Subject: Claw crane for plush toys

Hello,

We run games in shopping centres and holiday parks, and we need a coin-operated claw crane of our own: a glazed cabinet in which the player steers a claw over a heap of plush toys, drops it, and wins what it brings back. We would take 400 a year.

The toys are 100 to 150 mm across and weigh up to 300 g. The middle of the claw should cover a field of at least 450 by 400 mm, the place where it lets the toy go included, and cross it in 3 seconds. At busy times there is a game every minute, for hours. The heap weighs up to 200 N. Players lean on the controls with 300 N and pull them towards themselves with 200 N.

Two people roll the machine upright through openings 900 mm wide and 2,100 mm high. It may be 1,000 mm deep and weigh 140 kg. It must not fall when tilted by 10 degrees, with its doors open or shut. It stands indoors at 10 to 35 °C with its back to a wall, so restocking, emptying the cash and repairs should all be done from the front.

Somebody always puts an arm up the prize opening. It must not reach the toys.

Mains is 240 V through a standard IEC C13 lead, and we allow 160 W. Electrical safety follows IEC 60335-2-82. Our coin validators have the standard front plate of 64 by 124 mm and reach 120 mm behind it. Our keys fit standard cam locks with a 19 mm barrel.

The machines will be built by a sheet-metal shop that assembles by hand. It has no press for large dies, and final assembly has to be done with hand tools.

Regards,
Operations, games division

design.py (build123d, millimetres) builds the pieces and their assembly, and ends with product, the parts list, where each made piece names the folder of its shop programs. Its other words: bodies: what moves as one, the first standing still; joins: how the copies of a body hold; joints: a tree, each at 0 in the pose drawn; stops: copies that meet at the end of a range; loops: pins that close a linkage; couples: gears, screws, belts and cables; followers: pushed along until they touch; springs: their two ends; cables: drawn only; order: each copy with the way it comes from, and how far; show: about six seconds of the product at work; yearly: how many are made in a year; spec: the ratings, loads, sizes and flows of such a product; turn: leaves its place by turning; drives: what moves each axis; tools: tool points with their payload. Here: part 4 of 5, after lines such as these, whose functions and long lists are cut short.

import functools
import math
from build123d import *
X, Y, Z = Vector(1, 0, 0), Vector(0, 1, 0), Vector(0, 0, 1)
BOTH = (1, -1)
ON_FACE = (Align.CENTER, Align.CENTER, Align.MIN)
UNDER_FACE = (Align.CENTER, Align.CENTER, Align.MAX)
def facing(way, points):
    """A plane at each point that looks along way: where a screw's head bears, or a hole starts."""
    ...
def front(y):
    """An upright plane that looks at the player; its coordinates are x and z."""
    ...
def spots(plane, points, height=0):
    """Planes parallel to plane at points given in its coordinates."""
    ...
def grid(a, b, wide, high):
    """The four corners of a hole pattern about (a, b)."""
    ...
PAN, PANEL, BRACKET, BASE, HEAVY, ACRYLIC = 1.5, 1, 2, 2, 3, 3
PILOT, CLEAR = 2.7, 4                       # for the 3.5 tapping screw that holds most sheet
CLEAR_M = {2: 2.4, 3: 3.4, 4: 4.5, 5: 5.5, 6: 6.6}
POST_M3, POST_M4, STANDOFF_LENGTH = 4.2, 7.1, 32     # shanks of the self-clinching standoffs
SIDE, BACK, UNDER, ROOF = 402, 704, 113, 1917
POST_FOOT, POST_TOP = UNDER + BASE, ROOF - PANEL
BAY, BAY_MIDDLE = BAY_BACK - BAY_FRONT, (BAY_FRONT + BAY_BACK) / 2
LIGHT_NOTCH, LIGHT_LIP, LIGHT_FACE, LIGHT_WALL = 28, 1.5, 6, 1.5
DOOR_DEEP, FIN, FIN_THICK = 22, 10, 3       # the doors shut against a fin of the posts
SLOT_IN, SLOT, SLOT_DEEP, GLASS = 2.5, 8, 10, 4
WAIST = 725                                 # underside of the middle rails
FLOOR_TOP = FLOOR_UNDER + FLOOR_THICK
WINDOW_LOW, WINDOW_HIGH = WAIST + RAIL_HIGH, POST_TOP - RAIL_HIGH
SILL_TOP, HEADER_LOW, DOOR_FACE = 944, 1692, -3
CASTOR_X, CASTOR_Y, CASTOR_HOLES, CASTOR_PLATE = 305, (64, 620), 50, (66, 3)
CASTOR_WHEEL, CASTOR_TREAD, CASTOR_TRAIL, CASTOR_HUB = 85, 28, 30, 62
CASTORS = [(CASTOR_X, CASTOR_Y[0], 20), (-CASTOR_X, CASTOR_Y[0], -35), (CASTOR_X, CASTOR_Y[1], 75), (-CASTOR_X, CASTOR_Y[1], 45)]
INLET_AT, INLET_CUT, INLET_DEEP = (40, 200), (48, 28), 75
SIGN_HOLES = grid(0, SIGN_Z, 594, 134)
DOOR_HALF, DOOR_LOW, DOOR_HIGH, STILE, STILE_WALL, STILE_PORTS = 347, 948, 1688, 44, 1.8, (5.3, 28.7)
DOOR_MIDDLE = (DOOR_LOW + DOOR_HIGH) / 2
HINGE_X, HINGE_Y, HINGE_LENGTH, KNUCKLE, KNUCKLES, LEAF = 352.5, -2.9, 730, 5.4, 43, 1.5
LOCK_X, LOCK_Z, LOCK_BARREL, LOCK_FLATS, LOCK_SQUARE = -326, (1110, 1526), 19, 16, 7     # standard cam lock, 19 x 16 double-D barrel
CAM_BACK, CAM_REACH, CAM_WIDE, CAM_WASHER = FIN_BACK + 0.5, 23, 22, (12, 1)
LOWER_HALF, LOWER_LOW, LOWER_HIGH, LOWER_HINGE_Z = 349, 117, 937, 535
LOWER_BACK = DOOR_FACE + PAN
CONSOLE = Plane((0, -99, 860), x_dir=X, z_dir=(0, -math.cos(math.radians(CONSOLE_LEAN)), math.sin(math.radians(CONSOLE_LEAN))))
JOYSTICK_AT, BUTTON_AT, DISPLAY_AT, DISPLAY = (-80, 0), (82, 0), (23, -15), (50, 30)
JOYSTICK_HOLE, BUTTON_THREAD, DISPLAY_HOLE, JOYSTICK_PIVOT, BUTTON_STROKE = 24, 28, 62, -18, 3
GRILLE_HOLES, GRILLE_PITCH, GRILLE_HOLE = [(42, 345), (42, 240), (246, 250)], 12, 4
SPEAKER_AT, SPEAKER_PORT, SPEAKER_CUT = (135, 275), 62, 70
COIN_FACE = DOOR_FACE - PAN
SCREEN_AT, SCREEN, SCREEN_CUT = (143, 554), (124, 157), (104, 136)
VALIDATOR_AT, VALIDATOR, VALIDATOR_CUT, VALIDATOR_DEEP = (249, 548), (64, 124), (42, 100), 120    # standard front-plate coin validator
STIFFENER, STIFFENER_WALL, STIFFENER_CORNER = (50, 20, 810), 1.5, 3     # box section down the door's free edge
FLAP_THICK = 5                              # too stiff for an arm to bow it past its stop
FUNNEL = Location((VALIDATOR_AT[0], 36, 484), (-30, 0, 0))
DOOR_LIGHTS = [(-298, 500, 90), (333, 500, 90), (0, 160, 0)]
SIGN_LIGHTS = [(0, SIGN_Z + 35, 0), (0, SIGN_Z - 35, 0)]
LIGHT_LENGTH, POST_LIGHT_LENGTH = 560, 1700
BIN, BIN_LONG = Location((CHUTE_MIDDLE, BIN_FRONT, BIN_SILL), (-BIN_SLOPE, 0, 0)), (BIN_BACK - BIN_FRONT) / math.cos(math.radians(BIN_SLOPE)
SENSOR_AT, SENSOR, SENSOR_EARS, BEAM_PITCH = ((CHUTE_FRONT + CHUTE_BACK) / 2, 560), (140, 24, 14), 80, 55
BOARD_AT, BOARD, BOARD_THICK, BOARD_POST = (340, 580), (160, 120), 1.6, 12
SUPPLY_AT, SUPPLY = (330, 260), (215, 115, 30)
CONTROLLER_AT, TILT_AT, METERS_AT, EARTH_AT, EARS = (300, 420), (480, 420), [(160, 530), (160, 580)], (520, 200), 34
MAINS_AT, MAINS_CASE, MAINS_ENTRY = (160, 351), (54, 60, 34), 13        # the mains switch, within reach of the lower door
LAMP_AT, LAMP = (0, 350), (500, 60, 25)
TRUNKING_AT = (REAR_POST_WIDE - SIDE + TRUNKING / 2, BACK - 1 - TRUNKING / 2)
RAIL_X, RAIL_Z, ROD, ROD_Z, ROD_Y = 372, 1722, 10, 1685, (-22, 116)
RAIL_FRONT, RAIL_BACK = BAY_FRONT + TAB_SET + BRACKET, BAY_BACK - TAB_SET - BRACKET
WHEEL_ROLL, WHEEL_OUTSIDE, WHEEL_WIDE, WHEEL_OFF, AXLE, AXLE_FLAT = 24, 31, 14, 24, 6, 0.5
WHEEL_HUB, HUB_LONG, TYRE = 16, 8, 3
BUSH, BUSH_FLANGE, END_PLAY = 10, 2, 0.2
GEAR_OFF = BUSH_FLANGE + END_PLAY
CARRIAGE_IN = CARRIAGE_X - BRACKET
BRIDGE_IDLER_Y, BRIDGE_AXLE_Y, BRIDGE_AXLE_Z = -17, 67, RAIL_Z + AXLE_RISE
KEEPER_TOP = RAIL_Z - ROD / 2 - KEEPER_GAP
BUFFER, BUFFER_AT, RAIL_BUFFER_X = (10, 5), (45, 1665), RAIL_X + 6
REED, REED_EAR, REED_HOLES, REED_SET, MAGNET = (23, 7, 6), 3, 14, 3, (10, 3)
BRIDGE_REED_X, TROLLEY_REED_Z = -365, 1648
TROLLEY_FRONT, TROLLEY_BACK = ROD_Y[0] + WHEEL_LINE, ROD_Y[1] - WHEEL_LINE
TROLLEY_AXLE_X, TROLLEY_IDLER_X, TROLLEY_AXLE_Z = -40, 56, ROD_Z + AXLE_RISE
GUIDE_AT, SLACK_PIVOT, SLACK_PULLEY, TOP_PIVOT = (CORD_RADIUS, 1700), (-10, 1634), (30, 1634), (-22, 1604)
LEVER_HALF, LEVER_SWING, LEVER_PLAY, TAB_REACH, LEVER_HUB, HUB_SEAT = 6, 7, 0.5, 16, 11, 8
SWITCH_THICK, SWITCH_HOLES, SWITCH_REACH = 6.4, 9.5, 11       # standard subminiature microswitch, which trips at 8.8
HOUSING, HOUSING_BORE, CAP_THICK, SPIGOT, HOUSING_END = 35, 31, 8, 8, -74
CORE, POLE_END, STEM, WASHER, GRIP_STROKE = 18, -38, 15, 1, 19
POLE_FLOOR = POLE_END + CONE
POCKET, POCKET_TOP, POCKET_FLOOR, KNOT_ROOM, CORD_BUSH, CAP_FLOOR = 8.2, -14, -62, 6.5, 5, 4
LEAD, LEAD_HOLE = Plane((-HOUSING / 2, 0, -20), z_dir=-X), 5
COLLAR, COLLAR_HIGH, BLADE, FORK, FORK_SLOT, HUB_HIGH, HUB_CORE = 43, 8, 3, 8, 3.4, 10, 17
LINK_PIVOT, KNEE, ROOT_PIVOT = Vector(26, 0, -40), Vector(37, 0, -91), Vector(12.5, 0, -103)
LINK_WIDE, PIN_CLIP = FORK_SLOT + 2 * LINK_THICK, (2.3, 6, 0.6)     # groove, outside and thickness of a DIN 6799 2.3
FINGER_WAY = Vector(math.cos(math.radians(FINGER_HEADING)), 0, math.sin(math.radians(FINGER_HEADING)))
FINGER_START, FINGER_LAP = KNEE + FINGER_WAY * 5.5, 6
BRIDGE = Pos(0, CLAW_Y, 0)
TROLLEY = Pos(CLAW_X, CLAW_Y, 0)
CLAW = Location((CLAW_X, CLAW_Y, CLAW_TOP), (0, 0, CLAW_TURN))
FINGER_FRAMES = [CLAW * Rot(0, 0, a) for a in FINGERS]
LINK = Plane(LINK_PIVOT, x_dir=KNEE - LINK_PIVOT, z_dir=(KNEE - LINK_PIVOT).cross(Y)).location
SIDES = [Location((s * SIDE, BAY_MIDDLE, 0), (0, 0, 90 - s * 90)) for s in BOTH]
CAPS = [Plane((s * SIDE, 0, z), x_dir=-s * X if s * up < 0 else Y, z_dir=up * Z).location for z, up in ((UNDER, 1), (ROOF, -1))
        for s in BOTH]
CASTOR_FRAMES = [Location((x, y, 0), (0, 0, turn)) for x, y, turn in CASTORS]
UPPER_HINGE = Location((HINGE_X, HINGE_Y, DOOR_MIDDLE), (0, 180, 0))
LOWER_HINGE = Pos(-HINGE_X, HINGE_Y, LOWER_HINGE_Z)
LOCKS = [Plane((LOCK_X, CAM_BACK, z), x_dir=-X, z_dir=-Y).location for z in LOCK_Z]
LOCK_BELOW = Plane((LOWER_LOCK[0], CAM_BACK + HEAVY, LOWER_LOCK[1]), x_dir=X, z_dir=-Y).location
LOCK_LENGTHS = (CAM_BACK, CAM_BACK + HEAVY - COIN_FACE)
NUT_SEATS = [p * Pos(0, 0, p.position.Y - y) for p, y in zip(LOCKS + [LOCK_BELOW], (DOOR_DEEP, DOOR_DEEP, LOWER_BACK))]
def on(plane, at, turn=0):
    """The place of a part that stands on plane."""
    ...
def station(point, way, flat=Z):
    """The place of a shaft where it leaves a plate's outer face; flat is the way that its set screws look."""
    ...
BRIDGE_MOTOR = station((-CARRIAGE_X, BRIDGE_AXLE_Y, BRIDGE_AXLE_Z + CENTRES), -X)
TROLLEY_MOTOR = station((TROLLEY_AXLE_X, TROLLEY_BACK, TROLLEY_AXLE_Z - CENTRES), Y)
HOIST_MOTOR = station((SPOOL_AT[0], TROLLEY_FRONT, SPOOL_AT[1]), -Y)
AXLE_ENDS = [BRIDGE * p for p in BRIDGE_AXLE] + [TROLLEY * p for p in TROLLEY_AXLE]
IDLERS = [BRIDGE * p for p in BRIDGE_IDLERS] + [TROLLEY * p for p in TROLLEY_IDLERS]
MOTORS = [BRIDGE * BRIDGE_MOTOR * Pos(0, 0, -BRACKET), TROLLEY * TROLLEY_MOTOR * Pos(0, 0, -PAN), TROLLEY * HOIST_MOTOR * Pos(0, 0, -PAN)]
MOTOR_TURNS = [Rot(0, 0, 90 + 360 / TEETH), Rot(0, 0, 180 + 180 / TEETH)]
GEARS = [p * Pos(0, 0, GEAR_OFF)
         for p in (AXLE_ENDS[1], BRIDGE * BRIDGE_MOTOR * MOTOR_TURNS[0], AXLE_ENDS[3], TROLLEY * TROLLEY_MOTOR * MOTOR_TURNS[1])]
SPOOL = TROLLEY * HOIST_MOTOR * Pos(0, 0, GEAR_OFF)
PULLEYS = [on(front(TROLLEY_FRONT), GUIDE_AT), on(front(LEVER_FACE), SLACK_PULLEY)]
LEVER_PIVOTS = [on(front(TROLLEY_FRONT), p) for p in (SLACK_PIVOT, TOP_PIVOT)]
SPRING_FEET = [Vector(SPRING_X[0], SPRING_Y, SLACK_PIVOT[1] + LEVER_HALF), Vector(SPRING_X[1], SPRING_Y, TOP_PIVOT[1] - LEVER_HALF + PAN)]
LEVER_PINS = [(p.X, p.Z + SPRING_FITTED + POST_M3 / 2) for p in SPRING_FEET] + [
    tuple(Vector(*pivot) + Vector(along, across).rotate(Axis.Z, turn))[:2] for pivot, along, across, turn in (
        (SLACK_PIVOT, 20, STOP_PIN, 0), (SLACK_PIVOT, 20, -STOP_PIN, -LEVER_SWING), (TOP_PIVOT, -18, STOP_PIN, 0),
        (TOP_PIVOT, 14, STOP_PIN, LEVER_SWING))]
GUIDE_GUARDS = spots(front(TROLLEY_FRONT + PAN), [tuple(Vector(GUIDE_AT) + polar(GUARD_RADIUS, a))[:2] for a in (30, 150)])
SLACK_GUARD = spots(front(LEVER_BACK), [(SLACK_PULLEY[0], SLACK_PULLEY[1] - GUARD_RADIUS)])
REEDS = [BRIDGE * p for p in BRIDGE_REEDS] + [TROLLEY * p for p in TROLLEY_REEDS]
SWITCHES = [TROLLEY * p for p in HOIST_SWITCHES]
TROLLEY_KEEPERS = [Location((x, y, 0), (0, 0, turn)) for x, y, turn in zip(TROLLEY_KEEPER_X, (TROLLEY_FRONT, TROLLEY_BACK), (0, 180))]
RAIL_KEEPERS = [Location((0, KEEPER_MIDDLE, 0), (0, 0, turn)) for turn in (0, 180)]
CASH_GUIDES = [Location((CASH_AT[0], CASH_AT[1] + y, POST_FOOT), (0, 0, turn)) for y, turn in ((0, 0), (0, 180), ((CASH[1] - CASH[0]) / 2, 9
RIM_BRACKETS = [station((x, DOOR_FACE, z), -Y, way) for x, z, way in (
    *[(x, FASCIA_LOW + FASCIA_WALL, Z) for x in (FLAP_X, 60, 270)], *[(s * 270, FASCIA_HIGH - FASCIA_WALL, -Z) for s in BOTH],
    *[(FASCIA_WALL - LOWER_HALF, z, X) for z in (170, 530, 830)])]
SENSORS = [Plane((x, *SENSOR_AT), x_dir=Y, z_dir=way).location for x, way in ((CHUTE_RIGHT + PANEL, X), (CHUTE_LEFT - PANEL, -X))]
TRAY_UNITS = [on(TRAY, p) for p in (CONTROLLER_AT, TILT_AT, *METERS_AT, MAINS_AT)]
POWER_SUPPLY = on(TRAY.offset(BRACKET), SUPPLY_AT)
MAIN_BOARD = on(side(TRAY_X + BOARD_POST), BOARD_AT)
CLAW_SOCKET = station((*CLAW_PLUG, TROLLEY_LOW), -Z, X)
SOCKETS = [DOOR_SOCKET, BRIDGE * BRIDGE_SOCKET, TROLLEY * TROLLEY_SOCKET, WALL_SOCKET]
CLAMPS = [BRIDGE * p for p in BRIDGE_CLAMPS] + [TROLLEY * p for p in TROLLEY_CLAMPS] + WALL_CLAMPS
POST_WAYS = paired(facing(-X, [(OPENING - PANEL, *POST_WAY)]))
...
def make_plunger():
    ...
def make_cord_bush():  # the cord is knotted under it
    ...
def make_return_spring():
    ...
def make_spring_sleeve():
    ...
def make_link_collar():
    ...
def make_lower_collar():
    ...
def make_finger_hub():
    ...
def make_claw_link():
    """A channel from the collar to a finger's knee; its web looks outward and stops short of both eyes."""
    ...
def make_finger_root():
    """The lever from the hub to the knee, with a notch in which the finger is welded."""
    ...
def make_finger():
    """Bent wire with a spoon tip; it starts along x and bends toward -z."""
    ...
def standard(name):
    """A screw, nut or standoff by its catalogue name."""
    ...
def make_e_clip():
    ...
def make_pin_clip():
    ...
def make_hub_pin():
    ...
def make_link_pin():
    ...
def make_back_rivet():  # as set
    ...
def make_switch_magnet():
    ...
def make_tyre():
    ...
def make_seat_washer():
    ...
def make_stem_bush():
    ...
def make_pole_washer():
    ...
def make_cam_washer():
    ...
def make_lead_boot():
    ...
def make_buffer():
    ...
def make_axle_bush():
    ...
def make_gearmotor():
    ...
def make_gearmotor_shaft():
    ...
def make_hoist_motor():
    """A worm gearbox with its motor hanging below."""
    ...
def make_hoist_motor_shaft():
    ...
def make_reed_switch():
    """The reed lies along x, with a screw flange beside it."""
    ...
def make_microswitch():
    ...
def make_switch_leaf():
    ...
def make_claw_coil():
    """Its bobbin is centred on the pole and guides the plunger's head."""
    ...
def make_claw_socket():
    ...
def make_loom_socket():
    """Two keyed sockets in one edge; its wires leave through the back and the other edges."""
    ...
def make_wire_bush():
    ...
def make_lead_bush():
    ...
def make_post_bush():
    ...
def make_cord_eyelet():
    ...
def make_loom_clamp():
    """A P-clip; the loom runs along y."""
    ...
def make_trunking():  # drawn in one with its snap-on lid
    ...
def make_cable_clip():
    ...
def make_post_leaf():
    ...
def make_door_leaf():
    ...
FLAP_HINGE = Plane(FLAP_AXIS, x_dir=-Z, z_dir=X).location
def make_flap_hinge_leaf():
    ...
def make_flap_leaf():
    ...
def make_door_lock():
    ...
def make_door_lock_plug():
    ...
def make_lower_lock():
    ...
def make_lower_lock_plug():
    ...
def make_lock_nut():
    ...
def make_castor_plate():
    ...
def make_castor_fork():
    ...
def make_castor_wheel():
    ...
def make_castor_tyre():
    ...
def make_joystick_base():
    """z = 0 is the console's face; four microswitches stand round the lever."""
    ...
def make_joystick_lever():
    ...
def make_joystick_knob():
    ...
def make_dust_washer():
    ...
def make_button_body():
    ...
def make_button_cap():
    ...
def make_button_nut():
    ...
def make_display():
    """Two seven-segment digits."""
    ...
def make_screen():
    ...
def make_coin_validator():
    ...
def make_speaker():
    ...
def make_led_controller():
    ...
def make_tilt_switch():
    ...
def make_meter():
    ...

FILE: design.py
def make_prize_sensor():
    """One end of a light curtain of three beams."""
    with BuildPart() as sensor:
        pad(Plane.XY, window((0, 0), (2 * SENSOR_EARS + 12, 16), 4), BRACKET)
        pad(Plane.XY, window((0, 0), SENSOR[:2], 2), SENSOR[2])
        cut(Plane.XY.offset(SENSOR[2]), window((0, 0), (12, 8), 0), -5)
        holes(sensor_seats(Location()), CLEAR_M[3], BRACKET)
    return sensor.part


def make_mains_inlet():
    """IEC 60320 C14 inlet with filter, and an insulating boot over its terminals."""
    with BuildPart() as inlet:
        pad(Plane.XY, window((0, 0), (2 * EARS + 12, 34), 5), BRACKET)
        pad(Plane.XY, window((0, 0), (INLET_CUT[0] - 0.6, INLET_CUT[1] - 0.6)), -50)
        loft([Plane.XY.offset(-50) * window((0, 0), (INLET_CUT[0] - 0.6, INLET_CUT[1] - 0.6)),
              Plane.XY.offset(-INLET_DEEP) * window((0, 0), (24, 14))], ruled=True)
        cut(Plane.XY.offset(BRACKET), outline([(-12, -8), (12, -8), (12, 3), (7, 8), (-7, 8), (-12, 3)]), -17)
        holes(ear_seats(Location()), CLEAR, BRACKET)
    return inlet.part


def make_mains_switch():
    """Two-pole switch and fuse in a closed case; both cables enter its rear end."""
    long, wide, high = MAINS_CASE
    with BuildPart() as switch:
        pad(Plane.XY, window((0, 0), (2 * EARS + 12, 16), 4), BRACKET)
        pad(Plane.XY, window((0, 0), (long, wide), 2), high)
        pad(Plane.XY.offset(high), window((-10, 0), (15, 24)), 4)
        with Locations((14, 0, high)):  # fuse carrier
            Cylinder(7, 5, align=ON_FACE)
        holes(ear_seats(Location()), CLEAR, BRACKET)
    return switch.part


def make_power_supply():
    with BuildPart() as supply:
        pad(Plane.XY, window((0, 0), SUPPLY[:2], 2), SUPPLY[2])
        with Locations(*[(x, 0, SUPPLY[2]) for x in range(-80, 70, 14)]):
            Box(5, 80, 1, align=UNDER_FACE, mode=Mode.SUBTRACT)
        with Locations((SUPPLY[0] / 2 - 9, 0, SUPPLY[2])):  # covered terminals
            Box(18, 90, 12, align=UNDER_FACE, mode=Mode.SUBTRACT)
        holes(facing(-Z, [(*p, 0) for p in grid(0, 0, 150, 50)]), 4, 6)
    return supply.part


def led_strip(length):
    with BuildPart() as strip:
        Box(length, 8, 2, align=ON_FACE)
    return strip.part


def make_led_strip():
    return led_strip(LIGHT_LENGTH)


def make_post_led_strip():
    return led_strip(POST_LIGHT_LENGTH)


def make_ceiling_lamp():
    with BuildPart() as lamp:
        Box(*LAMP, align=UNDER_FACE)
        fillet(lamp.faces().sort_by(Axis.Z)[0].edges().filter_by(Axis.X), 15)
        holes(moved(LAMP_SEATS, Pos(*LAMP_AT, POST_TOP).inverse()), 4, 10)
    return lamp.part


# ---- Screws: name, catalogue size, seats, and the body that each moves with
def set_screw_seats(places, z, radius):
    return moved(facing(X, [(radius, 0, z)]), *places)


def ends(places, z, way=Z):
    return moved(facing(way, [(0, 0, z)]), *places)


def clinched(d, nuts):
    seats = [(seat, CARRIED[host][0]) for host in nuts for seat in moved(nuts[host], CARRIED[host][1])]
    return f"CLINCH M{d}", [seat for seat, _ in seats], [body for _, body in seats]


CARRIED = {"Lower door": ("lower door", Location()), "Console bracket": ("lower door", Location()), "Left carriage": ("bridge", BRIDGE),
           "Rail keeper-1": ("bridge", BRIDGE * RAIL_KEEPERS[0]), "Rail keeper-2": ("bridge", BRIDGE * RAIL_KEEPERS[1]),
           "Trolley chassis": ("trolley", TROLLEY), "Trolley back": ("trolley", TROLLEY), "Slack lever": ("slack lever", TROLLEY),
           "Back wall": ("frame", Location())}
SHEET_SCREW = "TAPPING 3.5x9.5"
FLAT = AXLE / 2 - AXLE_FLAT
WHEELS = [p * Pos(0, 0, WHEEL_OFF) for p in AXLE_ENDS]
SCREWS = {
    "Castor bolt": ("ISO4017 M6x16", CASTOR_SEATS, "frame"),
    "Castor nut": ("ISO7040 M6", facing(-Z, [(p.origin.X, p.origin.Y, UNDER - CASTOR_PLATE[1]) for p in CASTOR_SEATS]), "frame"),
    "Ballast screw, thread lock": ("ISO4017 M6x16", BALLAST_SEATS, "frame"),
    "Base screw": ("TAPPING 5.5x25", BASE_SEATS, "frame"),
    "Roof screw": ("TAPPING 5.5x25", ROOF_SEATS, "frame"),
    "Cap screw": (SHEET_SCREW, CAP_SEATS, "frame"),
    "Side panel screw": (SHEET_SCREW, PANEL_SEATS, "frame"),
    "Middle rail screw": ("TAPPING 4.2x19", MIDDLE_RAIL_SEATS, "frame"),
    "Top rail screw": ("TAPPING 4.2x19", TOP_RAIL_SEATS, "frame"),
    "Sill screw": (SHEET_SCREW, SILL_SEATS, "frame"),
    "Header screw": (SHEET_SCREW, HEADER_SEATS, "frame"),
    "Header top screw": (SHEET_SCREW, HEADER_TOP_SEATS, "frame"),
    "Back wall screw": (SHEET_SCREW, BACK_TOP_SEATS, "frame"),
    "Bearer screw": (SHEET_SCREW, BEARER_SEATS, "frame"),
    "Strike screw": (SHEET_SCREW, STRIKE_SEATS, "frame"),
    "Hasp screw": (SHEET_SCREW, HASP_SEATS, "frame"),
    "Upper hinge screw": (SHEET_SCREW, UPPER_POST_SEATS, "frame"),
    "Lower hinge screw": (SHEET_SCREW, LOWER_POST_SEATS, "frame"),
    "Sign screw": ("ISO7380 M4x12", SIGN_SEATS, "frame"),
    "Chute screw": (SHEET_SCREW, FOOT_SEATS, "frame"),
    "Guard screw": (SHEET_SCREW, GUARD_SEATS, "frame"),
    "Sensor stud": ("STUD M3x10", [p.offset(-BRACKET - PANEL) for p in sensor_seats(*SENSORS)], "frame"),
    "Sensor nut": ("ISO10511 M3", sensor_seats(*SENSORS), "frame"),
    "Floor screw": ("TAPPING 3.5x22", FLOOR_SEATS, "frame"),
    "Chute hanger screw": ("TAPPING 3.5x22", HANGER_SEATS, "frame"),
    "Tray screw": (SHEET_SCREW, TRAY_SEATS, "frame"),
    "Tray unit screw": (SHEET_SCREW, ear_seats(*TRAY_UNITS), "frame"),
    "Board screw": ("ISO7380 M3x6", BOARD_SEATS, "frame"),
    "Supply screw": ("ISO7380 M4x6", SUPPLY_SEATS, "frame"),
    "Supply plate screw": (SHEET_SCREW, SUPPLY_PLATE_SEATS, "frame"),
    "Earth nut": ("ISO10511 M4", EARTHS, ["frame"] * 3 + ["lower door"]),
    "Guide screw": (SHEET_SCREW, moved(GUIDE_HOLES, *CASH_GUIDES), "frame"),
    "Inlet screw": (SHEET_SCREW, ear_seats(INLET), "frame"),
    "Lamp screw": ("ISO7380 M4x8", LAMP_SEATS, "frame"),
    "Rail screw, thread lock": ("ISO7380 M5x10", RAIL_SEATS, "frame"),
    "Door corner screw": ("TAPPING 3.5x45", CORNER_SEATS, "glazed door"),
    "Door leaf screw": (SHEET_SCREW, UPPER_LEAF_SEATS, "glazed door"),
    "Cam screw, thread lock": ("ISO7380 M4x10", ends(LOCKS + [LOCK_BELOW], -HEAVY - CAM_WASHER[1], -Z),
                               ["door lock 1", "door lock 2", "lower lock"]),
    "Lower leaf screw": (SHEET_SCREW, LOWER_LEAF_SEATS, "lower door"),
    "Fascia screw": (SHEET_SCREW, RIM_SEATS, "lower door"),
    "Grille screw": ("ISO7380 M4x12", GRILLE_SEATS, "lower door"),
    "Control plate screw": ("ISO7380 M4x12", PLATE_SEATS, "lower door"),
    "Console stud": ("STUD M3x12", [p.offset(-4 - BRACKET) for p in JOYSTICK_SEATS + DISPLAY_SEATS], "lower door"),
    "Console nut": ("ISO10511 M3", JOYSTICK_SEATS + DISPLAY_SEATS, "lower door"),
    "Console bracket screw, thread lock": ("ISO7380 M4x6", BRACKET_SEATS, "lower door"),
    "Coin plate screw": (SHEET_SCREW, COIN_PLATE_SEATS, "lower door"),
    "Screen screw": ("ISO7380 M3x8", SCREEN_SEATS, "lower door"),
    "Validator bolt": ("ISO7380 M4x12", VALIDATOR_SEATS, "lower door"),
    "Validator nut": ("ISO10511 M4", facing(Y, [(p.origin.X, LOWER_BACK, p.origin.Z) for p in VALIDATOR_SEATS]), "lower door"),
    "Speaker screw": (SHEET_SCREW, SPEAKER_SEATS, "lower door"),
    "Funnel screw": ("ISO7380 M3x6", moved(FUNNEL_SEATS, FUNNEL), "lower door"),
    "Flap hinge screw": ("TAPPING 3.5x6.5", FLAP_HINGE_SEATS, "lower door"),
    "Flap screw": ("ISO7380 M3x12", FLAP_SEATS, "flap"),
    "Flap nut": ("ISO10511 M3", far_side(FLAP_SEATS, LEAF + FLAP_THICK), "flap"),
    "Rod screw, thread lock": ("ISO7380 M5x10", moved(ROD_SEATS, BRIDGE), "bridge"),
    "Rail keeper screw, thread lock": ("ISO7380 M4x6", moved(KEEPER_HOLES, *[BRIDGE * p for p in RAIL_KEEPERS]), "bridge"),
    "Motor box screw, thread lock": ("ISO7380 M3x6", moved(BOX_SEATS, BRIDGE), "bridge"),
    "Bridge motor screw, thread lock": ("ISO7380 M3x6", motor_seats(BRIDGE * BRIDGE_MOTOR), "bridge"),
    "Bridge switch screw, thread lock": ("ISO7045 M2x6", reed_seats(*REEDS[:2]), "bridge"),
    "Idler pin screw, thread lock": ("ISO7380 M4x8", ends(IDLERS[:2], -BRACKET, -Z) + ends(IDLERS[2:], -PAN, -Z),
                                     ["bridge"] * 2 + ["trolley"] * 2),
    "Wheel set screw, thread lock": ("ISO4026 M4x5", set_screw_seats(WHEELS, WHEEL_SCREW[0], FLAT + 5),
                                     ["bridge axle"] * 2 + ["trolley axle"] * 2),
    "Gear set screw, thread lock": ("ISO4026 M4x8", set_screw_seats(GEARS, GEAR_SCREW[0], FLAT + 8),
                                    ["bridge axle", "bridge motor", "trolley axle", "trolley motor"]),
    "Spool set screw, thread lock": ("ISO4026 M4x8", set_screw_seats([SPOOL], SPOOL_SCREW[0], FLAT + 8), "spool"),
    "Trolley screw, thread lock": ("ISO7380 M3x6", moved(TROLLEY_SEATS, TROLLEY), "trolley"),
    "Trolley cover screw, thread lock": ("ISO7380 M3x6", moved(COVER_SEATS, TROLLEY), "trolley"),
    "Trolley keeper screw, thread lock": ("ISO7380 M3x6", moved(TROLLEY_KEEPER_HOLES, *[TROLLEY * p for p in TROLLEY_KEEPERS]), "trolley"),
    "Trolley motor screw, thread lock": ("ISO7380 M3x6", motor_seats(TROLLEY * TROLLEY_MOTOR), "trolley"),
    "Hoist motor screw, thread lock": ("ISO7380 M3x6", motor_seats(TROLLEY * HOIST_MOTOR), "trolley"),
    "End switch screw, thread lock": ("ISO7045 M2x8", reed_seats(*REEDS[2:]), "trolley"),
    "Hoist switch screw, thread lock": ("ISO7045 M2x10", switch_seats(SWITCHES, -Y), "trolley"),
    "Switch nut": ("ISO4032 M2", far_side(reed_seats(*REEDS[2:]), REED_EAR + PAN) + far_side(switch_seats(SWITCHES, -Y), SWITCH_THICK + PAN),
                   "trolley"),
    "Socket screw, thread lock": ("ISO7380 M3x6", socket_seats(*SOCKETS) + moved(PLUG_SEATS, TROLLEY),
                                  ["lower door"] * 2 + ["bridge"] * 2 + ["trolley"] * 2 + ["frame"] * 2 + ["trolley"] * 2),
    "Clamp screw, thread lock": ("ISO7380 M3x6", clamp_seats(*CLAMPS), ["bridge", "bridge", "trolley", "frame"]),
    "Pulley screw, thread lock": ("ISO7380 M3x20", ends([TROLLEY * p for p in PULLEYS], PULLEY_BUSH_LONG + BUSH_HEAD),
                                  ["trolley", "slack lever"]),
    "Lever screw, thread lock": ("ISO7380 M3x20", ends([TROLLEY * p for p in LEVER_PIVOTS], PULLEY_BUSH_LONG + BUSH_HEAD), "trolley"),
    "Claw cap screw, thread lock": ("ISO7380 M3x6", moved(CLAW_CAP_SEATS, CLAW), "claw"),
    "Collar set screw, thread lock": ("ISO4026 M3x4", moved([COLLAR_SCREW], *COLLARS), "claw"),
    "Hub screw, thread lock": ("ISO7380 M4x16", ends([CLAW], HUB_TOP - HUB_HIGH, -Z), "plunger"),
    "Sign standoff": (f"STANDOFF M4x{STANDOFF_LENGTH}", spots(front(DOOR_FACE + PANEL), SIGN_HOLES), "frame"),
    "Grille standoff": (f"STANDOFF M4x{STANDOFF_LENGTH}", spots(front(LOWER_BACK), GRILLE_HOLES), "lower door"),
    "Board standoff": (f"STANDOFF M3x{BOARD_POST}", [p.offset(-BOARD_POST - BOARD_THICK) for p in BOARD_SEATS], "frame"),
    "Lever pin": ("STANDOFF M3x14", moved(spots(front(TROLLEY_FRONT + PAN), LEVER_PINS), TROLLEY), "trolley"),
    "Cord guard": ("STANDOFF M3x14", moved(GUIDE_GUARDS + SLACK_GUARD, TROLLEY), ["trolley"] * 2 + ["slack lever"]),
    "Earth stud": ("STUD M4x12", [p.offset(-thick) for p, thick in zip(EARTHS, (PANEL, BASE, PAN, PAN))], ["frame"] * 3 + ["lower door"]),
    "Clinch nut M3": clinched(3, M3_NUTS),
    "Clinch nut M4": clinched(4, M4_NUTS),
}


def screws(name):
    size, seats, _ = SCREWS[name]
    return [p.location * standard(size) for p in seats]


def at_each(places, piece):
    return [place * piece for place in places]


def along_y(x, y, z):
    return Location((x, y, z), (90, 0, 0))


SIDE_PANES = [p * Location((-SLOT_IN - SLOT / 2, 0, (WINDOW_LOW + WINDOW_HIGH) / 2), (0, 0, 90)) for p in SIDES]
DOOR_PANE = Pos(0, DOOR_DEEP / 2, DOOR_MIDDLE)
POST_LIGHTS = [Plane((s * (SIDE - LIGHT_NOTCH + LIGHT_FACE / 2), LIGHT_NOTCH - LIGHT_FACE / 2, (UNDER + ROOF) / 2), x_dir=Z,
                     z_dir=(s, -1, 0)).location for s in BOTH]
WHEEL_ON_CASTOR = along_y(CASTOR_TRAIL, 0, CASTOR_WHEEL / 2)
FINGER = Plane(FINGER_START, x_dir=FINGER_WAY, z_dir=FINGER_WAY.cross(Y)).location
RAIL_ENDS = ((RAIL_FRONT, -Y), (RAIL_BACK, Y))
# two stop the trolley, and four the bridge
BUFFERS = [BRIDGE * station((s * CARRIAGE_IN, *BUFFER_AT), s * X) for s in BOTH] + [
    station((s * RAIL_BUFFER_X, y, KEEPER_TOP - BRACKET), way) for s in BOTH for y, way in RAIL_ENDS]
MAGNETS = [BRIDGE * station((s * CARRIAGE_IN, TROLLEY_BACK + REED[2] / 2, TROLLEY_REED_Z), -s * X) for s in BOTH] + [
    station((BRIDGE_REED_X, y, KEEPER_TOP - BRACKET - REED[2] / 2), -way) for y, way in RAIL_ENDS]
HUB_PINS = [frame * station(ROOT_PIVOT + Y * FORK / 2, Y, -X) for frame in FINGER_FRAMES]
LINK_PINS = [frame * station(p + Y * LINK_WIDE / 2, Y, -X) for frame in FINGER_FRAMES for p in (LINK_PIVOT, KNEE)]
PIN_CLIPS = [p * Pos(0, 0, -grip - END_PLAY - PIN_CLIP[2]) for pins, grip in ((HUB_PINS, FORK), (LINK_PINS, LINK_WIDE)) for p in pins]

if __name__ == "__main__":
    assembly = Compound(children=[
        Location() * make_base_pan(),  # Base pan-1
        *at_each([Pos(0, y, POST_FOOT) for y in CASTOR_Y], make_castor_beam()),  # Castor beam
        Pos(0, CASTOR_Y[1], POST_FOOT + BRACKET) * make_ballast(),  # Ballast-1
        *at_each([Pos(x, y, 0) for x, y, _ in CASTORS], make_castor_plate()),  # Castor plate
        *at_each(CASTOR_FRAMES, make_castor_fork()),  # Castor fork
        *at_each([p * WHEEL_ON_CASTOR for p in CASTOR_FRAMES], make_castor_wheel()),  # Castor wheel
        *at_each([p * WHEEL_ON_CASTOR for p in CASTOR_FRAMES], make_castor_tyre()),  # Castor tyre
        Location() * make_right_front_post(),  # Right front post-1
        Location() * make_left_front_post(),  # Left front post-1
        Location() * make_right_rear_post(),  # Right rear post-1
        Location() * make_left_rear_post(),  # Left rear post-1
        *at_each([Location((s * (SIDE - LIGHT_NOTCH), LIGHT_NOTCH, POST_FOOT), (0, 0, 45 * s - 45)) for s in BOTH], make_light_cover()),  # Light cover
        *at_each(POST_LIGHTS, make_post_led_strip()),  # Post LED strip
        *at_each(CAPS, make_post_cap()),  # Post cap
        *at_each([p * end for end in (Pos(0, 0, WAIST), Location((0, 0, POST_TOP), (180, 0, 0))) for p in SIDES], make_side_rail()),  # Side rail
        *at_each(SIDES, make_side_panel()),  # Side panel
        *at_each(SIDE_PANES, make_side_glass()),  # Side glass
        *at_each(SIDE_PANES, make_side_gasket()),  # Side gasket
        Location() * make_back_wall(),  # Back wall-1
        *at_each([p.location for p in BACK_SEATS], make_back_rivet()),  # Back rivet
        Pos(*TRUNKING_AT, FLOOR_TOP) * make_trunking(),  # Trunking-1
        Location() * make_roof(),  # Roof-1
        Pos(*LAMP_AT, POST_TOP) * make_ceiling_lamp(),  # Ceiling lamp-1
        Location() * make_sill(),  # Sill-1
        Location() * make_header(),  # Header-1
        Location() * make_marquee(),  # Marquee-1
        Location() * make_marquee_sign(),  # Marquee sign-1
        *at_each([on(front(DOOR_FACE), (x, z), turn) for x, z, turn in SIGN_LIGHTS + DOOR_LIGHTS], make_led_strip()),  # LED strip
        Location() * make_hasp_tab(),  # Hasp tab-1
        *at_each([UPPER_HINGE, LOWER_HINGE], make_post_leaf()),  # Hinge post leaf
        *at_each([UPPER_HINGE, LOWER_HINGE], make_door_leaf()),  # Hinge door leaf
        Location((DOOR_HALF, 0, DOOR_MIDDLE), (0, 180, 0)) * make_hinge_stile(),  # Hinge stile-1
        Pos(-DOOR_HALF, 0, DOOR_MIDDLE) * make_lock_stile(),  # Lock stile-1
        *at_each([Location((0, 0, z), (0, turn, 0)) for z, turn in ((DOOR_LOW, -90), (DOOR_HIGH, 90))], make_door_rail()),  # Door rail
        DOOR_PANE * make_door_glass(),  # Door glass-1
        DOOR_PANE * make_door_gasket(),  # Door gasket-1
        *at_each(LOCKS, make_door_lock()),  # Door lock
        *at_each(LOCKS, make_door_lock_plug()),  # Door lock plug
        *at_each(LOCKS + [LOCK_BELOW], make_lock_cam()),  # Lock cam
        *at_each([p * Pos(0, 0, -HEAVY - CAM_WASHER[1]) for p in LOCKS + [LOCK_BELOW]], make_cam_washer()),  # Cam washer
        *at_each(NUT_SEATS, make_lock_nut()),  # Lock nut
        Location() * make_lower_door(),  # Lower door-1
        Pos(LOWER_HALF - PAN - STIFFENER[0] / 2, LOWER_BACK + STIFFENER[1] / 2, (LOWER_LOW + LOWER_HIGH) / 2) * make_door_stiffener(),  # Door stiffener-1
        Location() * make_fascia(),  # Fascia-1
        *at_each(RIM_BRACKETS, make_fascia_bracket()),  # Fascia bracket
        CONSOLE.location * make_control_plate(),  # Control plate-1
        Location() * make_console_bracket(),  # Console bracket-1
        on(CONSOLE, JOYSTICK_AT) * make_joystick_base(),  # Joystick base-1
        on(CONSOLE, JOYSTICK_AT) * make_joystick_lever(),  # Joystick lever-1
        on(CONSOLE, JOYSTICK_AT) * make_joystick_knob(),  # Joystick knob-1
        on(CONSOLE, JOYSTICK_AT) * make_dust_washer(),  # Dust washer-1
        on(CONSOLE, BUTTON_AT) * make_button_body(),  # Button body-1
        on(CONSOLE, BUTTON_AT) * make_button_cap(),  # Button cap-1
        on(CONSOLE_BACK, BUTTON_AT) * make_button_nut(),  # Button nut-1
        on(CONSOLE, DISPLAY_AT) * make_display(),  # Credit display-1
        Location() * make_coin_plate(),  # Coin plate-1
        on(front(COIN_FACE), SCREEN_AT) * make_screen(),  # Screen-1
        on(front(COIN_FACE), VALIDATOR_AT) * make_coin_validator(),  # Coin validator-1
        FUNNEL * make_coin_funnel(),  # Coin funnel-1
        LOCK_BELOW * make_lower_lock(),  # Lower lock-1
        LOCK_BELOW * make_lower_lock_plug(),  # Lower lock plug-1
        Location() * make_lock_strike(),  # Lock strike-1

        Location() * make_speaker_grille(),  # Speaker grille-1
        Plane((SPEAKER_AT[0], LOWER_BACK, SPEAKER_AT[1]), x_dir=X, z_dir=Y).location * make_speaker(),  # Speaker-1
        Location() * make_prize_flap(),  # Prize flap-1
        FLAP_HINGE * make_flap_hinge_leaf(),  # Flap hinge leaf-1
        FLAP_HINGE * make_flap_leaf(),  # Flap leaf-1
        Location() * make_prize_floor(),  # Prize floor-1
        Location() * make_chute_back(),  # Chute back-1
        Location() * make_chute_front(),  # Chute front-1
        Location() * make_right_chute_side(),  # Right chute side-1
        Location() * make_left_chute_side(),  # Left chute side-1
        BIN * make_chute_floor(),  # Chute floor-1
        Location() * make_chute_guard(),  # Chute guard-1
        *at_each(SENSORS, make_prize_sensor()),  # Prize sensor
        Location() * make_electrics_tray(),  # Electrics tray-1
        MAIN_BOARD * make_main_board(),  # Main board-1
        Location() * make_supply_plate(),  # Supply plate-1
        POWER_SUPPLY * make_power_supply(),  # Power supply-1
        TRAY_UNITS[0] * make_led_controller(),  # LED controller-1
        TRAY_UNITS[1] * make_tilt_switch(),  # Tilt switch-1
        *at_each(TRAY_UNITS[2:4], make_meter()),  # Meter
        TRAY_UNITS[4] * make_mains_switch(),  # Mains switch-1
        INLET * make_mains_inlet(),  # Mains inlet-1
        CASH_GUIDES[0] * make_cash_box(),  # Cash box-1
        *at_each(CASH_GUIDES, make_cash_box_guide()),  # Cash box guide
        Location() * make_right_bearer(),  # Right bearer-1
        Location() * make_left_bearer(),  # Left bearer-1
        *at_each([along_y(s * RAIL_X, BAY_MIDDLE, RAIL_Z) for s in BOTH], make_gantry_rail()),  # Gantry rail
        BRIDGE * make_right_carriage(),  # Right carriage-1
        BRIDGE * make_left_carriage(),  # Left carriage-1
        *at_each([BRIDGE * p for p in RAIL_KEEPERS], make_rail_keeper()),  # Rail keeper
        BRIDGE * make_motor_box(),  # Motor box-1
        *at_each([BRIDGE * station((0, y, ROD_Z), X) for y in ROD_Y], make_bridge_rod()),  # Bridge rod
        *at_each(BUFFERS, make_buffer()),  # Buffer
        BRIDGE * station((0, BRIDGE_AXLE_Y, BRIDGE_AXLE_Z), X, -Z) * make_cross_shaft(),  # Cross shaft-1
        TROLLEY * station((TROLLEY_AXLE_X, sum(ROD_Y) / 2, TROLLEY_AXLE_Z), Y) * make_trolley_axle(),  # Trolley axle-1
        *at_each(AXLE_ENDS, make_axle_bush()),  # Axle bush
        *at_each([p * Pos(0, 0, GEAR_OFF) for p in AXLE_ENDS[::2]], make_axle_spacer()),  # Axle spacer
        *at_each(WHEELS, make_drive_wheel()),  # Drive wheel
        *at_each([p * Pos(0, 0, (WHEEL_WIDE - s * TYRE) / 2) for p in WHEELS for s in BOTH], make_tyre()),  # Tyre
        *at_each(IDLERS, make_idler_pin()),  # Idler pin
        *at_each([p * Pos(0, 0, WHEEL_OFF) for p in IDLERS], make_idler_wheel()),  # Idler wheel
        *at_each([p * Pos(0, 0, CLIP_AT) for p in IDLERS], make_e_clip()),  # E-clip
        *at_each(MOTORS[:2], make_gearmotor()),  # Gearmotor
        *at_each([p * turn for p, turn in zip(MOTORS, MOTOR_TURNS)], make_gearmotor_shaft()),  # Gearmotor shaft
        MOTORS[2] * make_hoist_motor(),  # Hoist motor-1
        MOTORS[2] * make_hoist_motor_shaft(),  # Hoist motor shaft-1
        *at_each(GEARS, make_spur_gear()),  # Spur gear
        *at_each(REEDS, make_reed_switch()),  # Reed switch
        *at_each(MAGNETS, make_switch_magnet()),  # Switch magnet
        *at_each(SWITCHES, make_microswitch()),  # Limit switch
        *at_each(SWITCHES, make_switch_leaf()),  # Switch leaf
        TROLLEY * make_trolley_chassis(),  # Trolley chassis-1
        TROLLEY * make_trolley_back(),  # Trolley back-1
        TROLLEY * make_trolley_cover(),  # Trolley cover-1
        *at_each([TROLLEY * p for p in TROLLEY_KEEPERS], make_trolley_keeper()),  # Trolley keeper
        TROLLEY * CLAW_SOCKET * make_claw_socket(),  # Claw socket-1
        *at_each(SOCKETS, make_loom_socket()),  # Loom socket
        *at_each(CLAMPS, make_loom_clamp()),  # Loom clamp
        *at_each([p.location for p in WIRE_BUSHES], make_wire_bush()),  # Wire bush
        *at_each([p.location for p in LEAD_BUSHES], make_lead_bush()),  # Lead bush
        *at_each([p.location for p in POST_WAYS], make_post_bush()),  # Post bush
        TROLLEY * station((0, 0, TOP_PIVOT[1] - LEVER_HALF), -Z, X) * make_cord_eyelet(),  # Cord eyelet-1
        *at_each([place for place, _ in CLIPS], make_cable_clip()),  # Cable clip
        SPOOL * make_spool(),  # Spool-1
        *at_each([TROLLEY * p * Pos(0, 0, END_PLAY) for p in PULLEYS], make_cord_pulley()),  # Cord pulley
        *at_each([TROLLEY * p for p in PULLEYS + LEVER_PIVOTS], make_pulley_bush()),  # Pulley bush
        *at_each([TROLLEY * p for p in LEVER_PIVOTS], make_lever_hub()),  # Lever hub
        TROLLEY * make_slack_lever(),  # Slack lever-1
        TROLLEY * make_top_lever(),  # Top lever-1
        TROLLEY * Pos(SPRING_FEET[0]) * make_lever_spring(),  # Lever spring-1
        TROLLEY * Pos(SPRING_FEET[1]) * make_top_spring(),  # Top spring-1
        CLAW * make_coil_housing(),  # Coil housing-1
        CLAW * Pos(0, 0, HOUSING_END) * make_stem_bush(),  # Stem bush-1
        CLAW * make_claw_coil(),  # Claw coil-1
        CLAW * make_claw_cap(),  # Claw cap-1
        CLAW * make_cord_bush(),  # Cord bush-1
        CLAW * make_spring_sleeve(),  # Spring sleeve-1
        CLAW * make_plunger(),  # Plunger-1
        CLAW * Pos(0, 0, FLOOR_IN) * make_seat_washer(),  # Seat washer-1
        CLAW * Pos(0, 0, POLE_FLOOR - WASHER) * make_pole_washer(),  # Pole washer-1
        CLAW * LEAD.location * make_lead_boot(),  # Lead boot-1
        CLAW * Pos(0, 0, POCKET_FLOOR) * make_return_spring(),  # Return spring-1
        COLLARS[0] * make_link_collar(),  # Link collar-1
        COLLARS[1] * make_lower_collar(),  # Lower collar-1
        CLAW * Pos(0, 0, ROOT_PIVOT.Z) * make_finger_hub(),  # Finger hub-1
        *at_each([p * LINK for p in FINGER_FRAMES], make_claw_link()),  # Claw link
        *at_each(FINGER_FRAMES, make_finger_root()),  # Finger root
        *at_each([p * FINGER for p in FINGER_FRAMES], make_finger()),  # Finger
        *at_each(HUB_PINS, make_hub_pin()),  # Hub pin
        *at_each(LINK_PINS, make_link_pin()),  # Link pin
        *at_each(PIN_CLIPS, make_pin_clip()),  # Pin clip
        *screws("Castor bolt"),  # Castor bolt
        *screws("Castor nut"),  # Castor nut
        *screws("Ballast screw, thread lock"),  # Ballast screw, thread lock
        *screws("Base screw"),  # Base screw
        *screws("Roof screw"),  # Roof screw
        *screws("Cap screw"),  # Cap screw
        *screws("Side panel screw"),  # Side panel screw
        *screws("Middle rail screw"),  # Middle rail screw
        *screws("Top rail screw"),  # Top rail screw
        *screws("Sill screw"),  # Sill screw
        *screws("Header screw"),  # Header screw
        *screws("Header top screw"),  # Header top screw
        *screws("Back wall screw"),  # Back wall screw
        *screws("Bearer screw"),  # Bearer screw
        *screws("Strike screw"),  # Strike screw
        *screws("Hasp screw"),  # Hasp screw
        *screws("Upper hinge screw"),  # Upper hinge screw
        *screws("Lower hinge screw"),  # Lower hinge screw
        *screws("Sign screw"),  # Sign screw
        *screws("Chute screw"),  # Chute screw
        *screws("Guard screw"),  # Guard screw
        *screws("Sensor stud"),  # Sensor stud
        *screws("Sensor nut"),  # Sensor nut
        *screws("Floor screw"),  # Floor screw
        *screws("Chute hanger screw"),  # Chute hanger screw
        *screws("Tray screw"),  # Tray screw
        *screws("Tray unit screw"),  # Tray unit screw
        *screws("Board screw"),  # Board screw
        *screws("Supply screw"),  # Supply screw
        *screws("Supply plate screw"),  # Supply plate screw
        *screws("Earth nut"),  # Earth nut
        *screws("Guide screw"),  # Guide screw
        *screws("Inlet screw"),  # Inlet screw
        *screws("Lamp screw"),  # Lamp screw
        *screws("Rail screw, thread lock"),  # Rail screw, thread lock
        *screws("Door corner screw"),  # Door corner screw
        *screws("Door leaf screw"),  # Door leaf screw
        *screws("Cam screw, thread lock"),  # Cam screw, thread lock
        *screws("Lower leaf screw"),  # Lower leaf screw
        *screws("Fascia screw"),  # Fascia screw
        *screws("Grille screw"),  # Grille screw
        *screws("Control plate screw"),  # Control plate screw
        *screws("Console stud"),  # Console stud
        *screws("Console nut"),  # Console nut
        *screws("Console bracket screw, thread lock"),  # Console bracket screw, thread lock
        *screws("Coin plate screw"),  # Coin plate screw
        *screws("Screen screw"),  # Screen screw
        *screws("Validator bolt"),  # Validator bolt
        *screws("Validator nut"),  # Validator nut
        *screws("Speaker screw"),  # Speaker screw
        *screws("Funnel screw"),  # Funnel screw
        *screws("Flap hinge screw"),  # Flap hinge screw
        *screws("Flap screw"),  # Flap screw
        *screws("Flap nut"),  # Flap nut
        *screws("Rod screw, thread lock"),  # Rod screw, thread lock
        *screws("Rail keeper screw, thread lock"),  # Rail keeper screw, thread lock
        *screws("Motor box screw, thread lock"),  # Motor box screw, thread lock
        *screws("Bridge motor screw, thread lock"),  # Bridge motor screw, thread lock
        *screws("Bridge switch screw, thread lock"),  # Bridge switch screw, thread lock
        *screws("Idler pin screw, thread lock"),  # Idler pin screw, thread lock
        *screws("Wheel set screw, thread lock"),  # Wheel set screw, thread lock
        *screws("Gear set screw, thread lock"),  # Gear set screw, thread lock
        *screws("Spool set screw, thread lock"),  # Spool set screw, thread lock
        *screws("Trolley screw, thread lock"),  # Trolley screw, thread lock
        *screws("Trolley cover screw, thread lock"),  # Trolley cover screw, thread lock
        *screws("Trolley keeper screw, thread lock"),  # Trolley keeper screw, thread lock
        *screws("Trolley motor screw, thread lock"),  # Trolley motor screw, thread lock
        *screws("Hoist motor screw, thread lock"),  # Hoist motor screw, thread lock
        *screws("End switch screw, thread lock"),  # End switch screw, thread lock
        *screws("Hoist switch screw, thread lock"),  # Hoist switch screw, thread lock
        *screws("Switch nut"),  # Switch nut
        *screws("Socket screw, thread lock"),  # Socket screw, thread lock
        *screws("Clamp screw, thread lock"),  # Clamp screw, thread lock
        *screws("Pulley screw, thread lock"),  # Pulley screw, thread lock
        *screws("Lever screw, thread lock"),  # Lever screw, thread lock
        *screws("Claw cap screw, thread lock"),  # Claw cap screw, thread lock
        *screws("Collar set screw, thread lock"),  # Collar set screw, thread lock
        *screws("Hub screw, thread lock"),  # Hub screw, thread lock
        *screws("Sign standoff"),  # Sign standoff
        *screws("Grille standoff"),  # Grille standoff
        *screws("Board standoff"),  # Board standoff
        *screws("Lever pin"),  # Lever pin
        *screws("Cord guard"),  # Cord guard
        *screws("Earth stud"),  # Earth stud
        *screws("Clinch nut M3"),  # Clinch nut M3
        *screws("Clinch nut M4"),  # Clinch nut M4
    ])


# ---- The product
WHITE, GREY, BLUE, PALE = "#dfe4de paint", "#cfcccd paint", "#8ec2fa plastic", "#d9d5e2 paint"
SHEET, ALLOY, BAR, ACETAL = "steel DC01", "aluminium 6063-T6", "free-cutting steel 11SMnPb30", "acetal (POM)"
MADE = [
    (SHEET, GREY, "Base pan, Roof, Castor beam"),
    (SHEET, WHITE, "Sill, Header, Hasp tab, Lower door, Chute back, Chute front, Right chute side, Left chute side, Chute floor"),
    ("mild steel S235", WHITE, "Door stiffener"),
    ("mild steel S235", GREY, "Ballast"),
    (SHEET, "#f7f4f7 paint", "Side panel, Right bearer, Left bearer"),
    (SHEET, "#eee4f0 paint", "Back wall"),
    (SHEET, PALE, "Coin plate, Speaker grille"),
    (SHEET, "zinc steel", "Console bracket, Coin funnel, Electrics tray, Cash box, Cash box guide, Supply plate, Lock strike, Fascia bracket, "
                          "Right carriage, Left carriage, Rail keeper, Motor box, "
                          "Trolley chassis, Trolley back, Trolley cover, Trolley keeper, Slack lever, Top lever"),
    ("steel C45", "zinc steel", "Lock cam"),
    (SHEET, "chrome", "Claw link, Finger root"),
    (ALLOY, WHITE, "Right front post, Left front post, Hinge stile, Lock stile, Door rail"),
    (ALLOY, GREY, "Right rear post, Left rear post, Side rail"),
    ("PC", "#a5d5f0 plastic", "Light cover"),
    ("ABS", "#deddda plastic", "Post cap"),
    ("acrylic", BLUE, "Marquee, Fascia"),
    ("acrylic", "white plastic", "Marquee sign, Control plate"),
    ("acrylic", "#cfcfdd plastic", "Prize flap"),
    ("acrylic", "clear", "Chute guard"),
    ("plywood", "white paint", "Prize floor"),
    ("FR4", "green plastic", "Main board"),
    ("steel C45", "chrome", "Gantry rail, Bridge rod"),
    ("stainless steel 303", "stainless steel", "Cross shaft, Trolley axle"),
    (BAR, "zinc steel", "Idler pin"),
    (BAR, "chrome", "Coil housing, Claw cap, Plunger, Link collar, Lower collar, Finger hub"),
    ("cold-heading steel C10C", "chrome", "Finger"),
    ("aluminium 6061-T6", "aluminium", "Drive wheel, Spool"),
    ("brass C360", "brass", "Pulley bush, Lever hub, Spur gear"),
    (ACETAL, "white plastic", "Idler wheel, Axle spacer, Cord pulley, Cord bush"),
    ("stainless steel 304", "stainless steel", "Lever spring, Top spring, Return spring, Spring sleeve"),
]


def bought(name, finish, material, grams=None, **more):
    return {"bought": name, "finish": finish, "material": material, **({"grams": grams} if grams else {}), **more}


def tapped(seats, d, start, end, pitch=None, male=False):
    """The threads of a bought unit, from start to end below each seat."""
    pitch = pitch or {3: 0.5, 4: 0.7, 6: 1}[d]
    return [{"male": male, "d": d, "pitch": pitch, "from": p.offset(-start).origin, "to": p.offset(-end).origin} for p in seats]


ORIGIN = [Plane.XY]
CASTOR, HINGE, SMALL_HINGE = "swivel castor 85 mm with brake, 80 kg", "piano hinge 730 x 50", "butt hinge 120 x 46"
GEARMOTOR, SWITCH = "geared DC motor 24 V 15 W, 30:1, 160 rpm, stall torque 0.8 N m, rated 0.4 N m", "microswitch with hinge lever, 3 A"
WORM_MOTOR = "self-locking worm geared DC motor 24 V 17 W, 50:1, 160 rpm, stall torque 1.2 N m, rated 0.4 N m"
JOYSTICK, BUTTON = "arcade joystick, four microswitches, spring return", "arcade push button 50 mm, microswitch, spring return"
PIECES = {name: {"folder": name.lower().replace(" ", "_"), "material": material, "finish": finish} for material, finish, names in MADE
          for name in names.split(", ")}
PIECES |= {name: {"bought": size} for name, (size, _, _) in SCREWS.items()}
PIECES |= {
    "Castor plate": bought(CASTOR, "zinc steel", "steel", 190), "Castor fork": bought(CASTOR, "zinc steel", "steel", 240),
    "Castor wheel": bought(CASTOR, "#8fa39c plastic", "PA6", 110), "Castor tyre": bought(CASTOR, "#3c403a rubber", "rubber", 90),
    "Side glass": bought("toughened glass 4 mm, 640 x 1127", "clear", "glass"),
    "Door glass": bought("toughened glass 4 mm, 622 x 668", "clear", "glass"),
    "Side gasket": bought("glazing channel for 4 mm glass in a slot of 8 x 10", "light grey rubber", "rubber EPDM"),
    "Door gasket": bought("glazing channel for 4 mm glass in a slot of 8 x 10, door length", "light grey rubber", "rubber EPDM"),
    "Hinge post leaf": bought(HINGE, WHITE, "steel"), "Hinge door leaf": bought(HINGE, WHITE, "steel"),
    "Flap hinge leaf": bought(SMALL_HINGE, "zinc steel", "steel"), "Flap leaf": bought(SMALL_HINGE, "zinc steel", "steel"),
    **{f"{name}{part}": bought(f"cam lock 19 x {length:g}", "chrome", "zinc", threads=threads)
       for name, length in zip(("Door lock", "Lower lock"), LOCK_LENGTHS)
       for part, threads in (("", tapped(ORIGIN, LOCK_BARREL, -0.2, -length, 1, True)), (" plug", tapped(ORIGIN, 4, HEAVY - 0.1, -8)))},
    "Lock nut": bought("cam lock nut M19 x 1", "zinc steel", "steel", threads=tapped(ORIGIN, LOCK_BARREL, 0, 2.8, 1)),
    "Joystick base": bought(JOYSTICK, "black plastic", "PA6", 110),
    "Joystick lever": bought(JOYSTICK, "chrome", "steel", 55, threads=tapped(ORIGIN, 6, -36, -45, male=True)),
    "Joystick knob": bought("joystick bat top, M6", "#24184a plastic", "ABS", threads=tapped(ORIGIN, 6, -36, -47)),
    "Dust washer": bought("joystick dust washer 56", "#24184a plastic", "ABS"),
    "Button body": bought(BUTTON, "#2a1c38 plastic", "PA6", 28, threads=tapped(ORIGIN, BUTTON_THREAD, 0, 24, 1.5, True)),
    "Button cap": bought(BUTTON, "#cfc6b4 plastic", "PC", 8),
    "Button nut": bought("push button nut M28 x 1.5", "black plastic", "PA6", threads=tapped(ORIGIN, BUTTON_THREAD, 0, 6, 1.5)),
    "Credit display": bought("two-digit LED display module 5 V 0.5 W", "#d8124a plastic", "PC", 25),
    "Screen": bought("LCD module 5.6 inch in bezel, 12 V 3 W", "#1c1c3c plastic", "ABS", 280,
                     threads=tapped(moved(SCREEN_SEATS, on(front(COIN_FACE), SCREEN_AT).inverse()), 3, 2 * PAN, 9.5)),
    "Coin validator": bought("electronic multi-coin validator 12 V 1 W", "chrome", "ABS", 330,
                             threads=tapped(moved(FUNNEL_SEATS, on(front(COIN_FACE), VALIDATOR_AT).inverse() * FUNNEL), 3, PANEL, 8)),
    "Speaker": bought("loudspeaker 78 mm, 8 ohm 5 W", "black plastic", "steel", 220),
    "LED strip": bought("LED strip 12 V 3 W, self-adhesive", "white plastic", "PC", 12),
    "Post LED strip": bought("RGB LED strip 12 V 9 W, self-adhesive", "white plastic", "PC", 36),
    "Ceiling lamp": bought("LED batten 12 V 10 W", "white plastic", "aluminium", 260,
                           threads=tapped(moved(LAMP_SEATS, Pos(*LAMP_AT, POST_TOP).inverse()), 4, PANEL, 10)),
    "LED controller": bought("RGB LED controller 24 V in, 12 V 5 A out", "white plastic", "ABS", 70),
    "Tilt switch": bought("pendulum tilt switch", "black plastic", "ABS", 25),
    "Meter": bought("six-digit impulse counter 12 V 1 W", "black plastic", "ABS", 50),
    "Prize sensor": bought("infrared light curtain 12 V, three beams, one end", "black plastic", "ABS", 40),
    "Power supply": bought("enclosed power supply 240 V to 24 V 200 W", "aluminium", "aluminium", 660,
                           threads=tapped(facing(-Z, [(*p, 0) for p in grid(0, 0, 150, 50)]), 4, 0, 6)),
    "Mains inlet": bought("IEC C14 inlet 250 V 10 A with filter and insulating boot", "black plastic", "PA6 V0", 100),
    "Mains switch": bought("enclosed two-pole switch 250 V 10 A with 3.15 A fuse and covered terminals", "black plastic", "PA6 V0", 90),
    "Gearmotor": bought(GEARMOTOR, "zinc steel", "steel", 230, threads=tapped(motor_seats(Location()), 3, 0, 6)),
    "Gearmotor shaft": bought(GEARMOTOR, "steel", "steel", 8),
    "Hoist motor": bought(WORM_MOTOR, "zinc steel", "steel", 350, threads=tapped(motor_seats(Location()), 3, 0, 6)),
    "Hoist motor shaft": bought(WORM_MOTOR, "steel", "steel", 8),
    "Reed switch": bought("reed limit switch with flange and lead, 0.5 A", "black plastic", "PA6", 4),
    "Switch magnet": {"bought": "MAGNET 10x3"},
    "Limit switch": bought(SWITCH, "black plastic", "PBT-GF30", 2),
    "Switch leaf": bought(SWITCH, "stainless steel", "stainless spring steel 301", flexible=True),
    "Axle bush": bought("flanged sintered bronze bush 6 x 10 x 6", "bronze", "sintered bronze"), "Tyre": {"bought": "ORING 18x3"},
    "E-clip": {"bought": "DIN6799 5"}, "Pin clip": {"bought": "DIN6799 2.3"},
    "Hub pin": bought("headed pin with clip groove 3 x 8.2", "stainless steel", "stainless steel 303"),
    "Link pin": bought("headed pin with clip groove 3 x 5.6", "stainless steel", "stainless steel 303"),
    "Back rivet": bought("blind rivet ISO 15979 4 x 8", "zinc steel", "steel", set=True),
    "Buffer": {"bought": "FOOT 10x5"}, "Cam washer": bought("wide washer DIN 9021, 4.3 x 12 x 1", "zinc steel", "steel"),
    "Stem bush": bought("wrapped steel bush with PTFE lining SF-1, 15 x 17 x 8", "steel", "steel"),
    "Seat washer": bought("nylon shim washer 15.2 x 18 x 1", "white plastic", "PA6"),
    "Pole washer": bought("nylon shim washer 8.2 x 11.5 x 1", "white plastic", "PA6"),
    "Lead boot": bought("rubber strain-relief boot 5 x 2.5", "black rubber", "rubber NBR"),
    "Claw coil": bought("solenoid coil 24 V 48 W on bobbin, 10% duty, with thermal fuse 115 C", "copper", "copper", 110),
    "Claw socket": bought("keyed two-pole socket 5 A", "black plastic", "PA6", 4),
    "Loom socket": bought("keyed 16-pole twin socket 3 A", "white plastic", "PA6", 12),
    "Wire bush": bought("nylon snap bushing 20 x 16", "white plastic", "PA6"),
    "Cable clip": bought("self-adhesive cable clip 8 mm", "white plastic", "PA6"),
    "Loom clamp": bought("nylon P-clip for a cable of 7 mm", "white plastic", "PA6"),
    "Trunking": bought("self-adhesive cable trunking 16 x 16 with lid", "#cfcccd plastic", "PVC"),
    "Lead bush": bought("nylon snap bushing 6 x 4.4", "white plastic", "PA6"),
    "Post bush": bought("nylon snap sleeve 6 x 4.4 x 23", "white plastic", "PA6"),
    "Cord eyelet": bought("ceramic thread eyelet 5 x 2", "white plastic", "ceramic", 0.2),
}


def named(names):
    """Copy names from a short list: "Tyre-1-2, Spool" gives Tyre-1, Tyre-2 and Spool-1."""
    out = []
    for item in names.split(", "):
        name, *numbers = item.replace("E-clip", "E_clip").split("-")
        out += [f"{name.replace('_', '-')}-{k}" for k in numbers or [1]]
    return out


BODIES = {body: named(names) for body, names in {
    "frame": "Base pan",
    "bridge": "Right carriage, Left carriage, Rail keeper-1-2, Motor box, Bridge rod-1-2, Buffer-1-2, Switch magnet-1-2, Axle bush-1-2, "
              "Idler pin-1-2, E-clip-1-2, Gearmotor-1, Reed switch-1-2, Loom socket-2, Loom clamp-1-2, Wire bush-3",
    "bridge axle": "Cross shaft, Axle spacer-1, Drive wheel-1-2, Tyre-1-2-3-4, Spur gear-1", "bridge motor": "Gearmotor shaft-1, Spur gear-2",
    "trolley": "Trolley chassis, Trolley back, Trolley cover, Trolley keeper-1-2, Claw socket, Axle bush-3-4, Idler pin-3-4, "
               "E-clip-3-4, Gearmotor-2, Hoist motor, Reed switch-3-4, Limit switch-1-2, Switch leaf-1-2, "
               "Pulley bush-1-3-4, Lever spring, Top spring, Loom socket-3, Loom clamp-3, Lead bush-1-2",
    "trolley axle": "Trolley axle, Axle spacer-2, Drive wheel-3-4, Tyre-5-6-7-8, Spur gear-3",
    "trolley motor": "Gearmotor shaft-2, Spur gear-4",
    **{f"idler {k}": f"Idler wheel-{k}" for k in (1, 2, 3, 4)},
    "spool": "Hoist motor shaft, Spool", "guide pulley": "Cord pulley-1", "slack lever": "Slack lever, Lever hub-1, Pulley bush-2",
    "slack pulley": "Cord pulley-2", "top lever": "Top lever, Lever hub-2, Cord eyelet",
    "claw": "Coil housing, Stem bush, Claw coil, Claw cap, Cord bush, Spring sleeve, Seat washer, Pole washer, Lead boot, Return spring, "
            "Link collar, Lower collar",
    "plunger": "Plunger, Finger hub, Hub pin-1-2-3, Pin clip-1-2-3",
    **{f"link {k}": f"Claw link-{k}, Link pin-{2 * k - 1}-{2 * k}, Pin clip-{2 * k + 2}-{2 * k + 3}" for k in (1, 2, 3)},
    **{f"finger {k}": f"Finger root-{k}, Finger-{k}" for k in (1, 2, 3)},
    "glazed door": "Hinge door leaf-1, Hinge stile, Lock stile, Door rail-1-2, Door glass, Door gasket, Door lock-1-2, Lock nut-1-2",
    **{f"door lock {k}": f"Door lock plug-{k}, Lock cam-{k}, Cam washer-{k}" for k in (1, 2)},
    "lower door": "Hinge door leaf-2, Lower door, Door stiffener, Fascia, Fascia bracket-1-2-3-4-5-6-7-8, Control plate, Console bracket, "
                  "Joystick base, Dust washer, Button body, Button nut, Credit display, Coin plate, Screen, Coin validator, "
                  "Coin funnel, Lower lock, Lock nut-3, Speaker grille, Speaker, Flap hinge leaf, LED strip-3-4-5, Loom socket-1, Cable clip-6-7",
    "lower lock": "Lower lock plug, Lock cam-3, Cam washer-3", "flap": "Prize flap, Flap leaf", "joystick": "Joystick lever, Joystick knob",
    "button": "Button cap",
    **{f"castor fork {k}": f"Castor fork-{k}" for k in (1, 2, 3, 4)},
    **{f"castor wheel {k}": f"Castor wheel-{k}, Castor tyre-{k}" for k in (1, 2, 3, 4)},
}.items()}
for screw, (_, seats, body) in SCREWS.items():
    for k in range(len(seats)):
        BODIES[body if isinstance(body, str) else body[k]].append(f"{screw}-{k + 1}")


def point(frame, *where):
    return (frame * Pos(*where)).position


def joint(name, kind, parent, place, span=None, moves=None, **more):
    """A joint along the z axis of place."""
    return {"name": name, "type": kind, "on": parent, "moves": moves or name, "at": place.position, "axis": Plane(place).z_dir,
            **({"range": span} if span else {}), **more}


def pivot(frame, at):
    return frame * Plane(at, z_dir=Y).location


def put(names, way=None, travel=40, **more):
    return {"put": [names] if names.startswith("@") else named(names), **({"from": way, "travel": travel} if way else {}), **more}


def drive_in(name, *numbers, then=None):
    """One step for each direction from which the screws of that name come; then is their way on, out of a closed room."""
    size, seats, _ = SCREWS[name]
    length, steps = float((size + ("x0" if size.startswith("CLINCH") else "x8")).split("x")[1]), {}
    for k, p in enumerate(seats, 1):
        if not numbers or k in numbers:
            way = p.z_dir * (-1 if size.startswith(("STANDOFF", "STUD")) else 1)
            steps.setdefault(tuple(round(v, 4) for v in way), []).append(f"{name}-{k}")
    return [{"put": copies, "path": [Vector(way) * (length + 2)] + ([then] if then else [])} for way, copies in steps.items()]


def nuts_of(host):
    """The size and number of each self-clinching nut in that piece."""
    return [(f"Clinch nut M{d}", k) for d, nuts in ((3, M3_NUTS), (4, M4_NUTS))
            for k, name in enumerate([name for name in nuts for _ in nuts[name]], 1) if name == host]


def with_nuts(host):
    return [put(host), *[step for name, k in nuts_of(host) for step in drive_in(name, k)]]


def group(name, *steps):
    return {"group": name, "steps": list(steps)}


def outward(place):
    return Plane(place).z_dir


def axle_end(k, filler):
    """What goes on one end of a driven axle: a gear or spacer, then the wheel, with its tyres stretched over the rim."""
    way = outward(AXLE_ENDS[k - 1])
    return [put(filler, way), put(f"Drive wheel-{k}", way, 25), *[put(f"Tyre-{n}", in_place="opened") for n in (2 * k - 1, 2 * k)],
            *drive_in("Wheel set screw, thread lock", k)]


def idler(k, *between):
    """An idler's pin, then what its wheel would shut out, then the wheel."""
    way = outward(IDLERS[k - 1])
    return [put(f"Idler pin-{k}", way), *drive_in("Idler pin screw, thread lock", k), *between, put(f"Idler wheel-{k}", way, 20),
            put(f"E-clip-{k}", -Z, 10)]
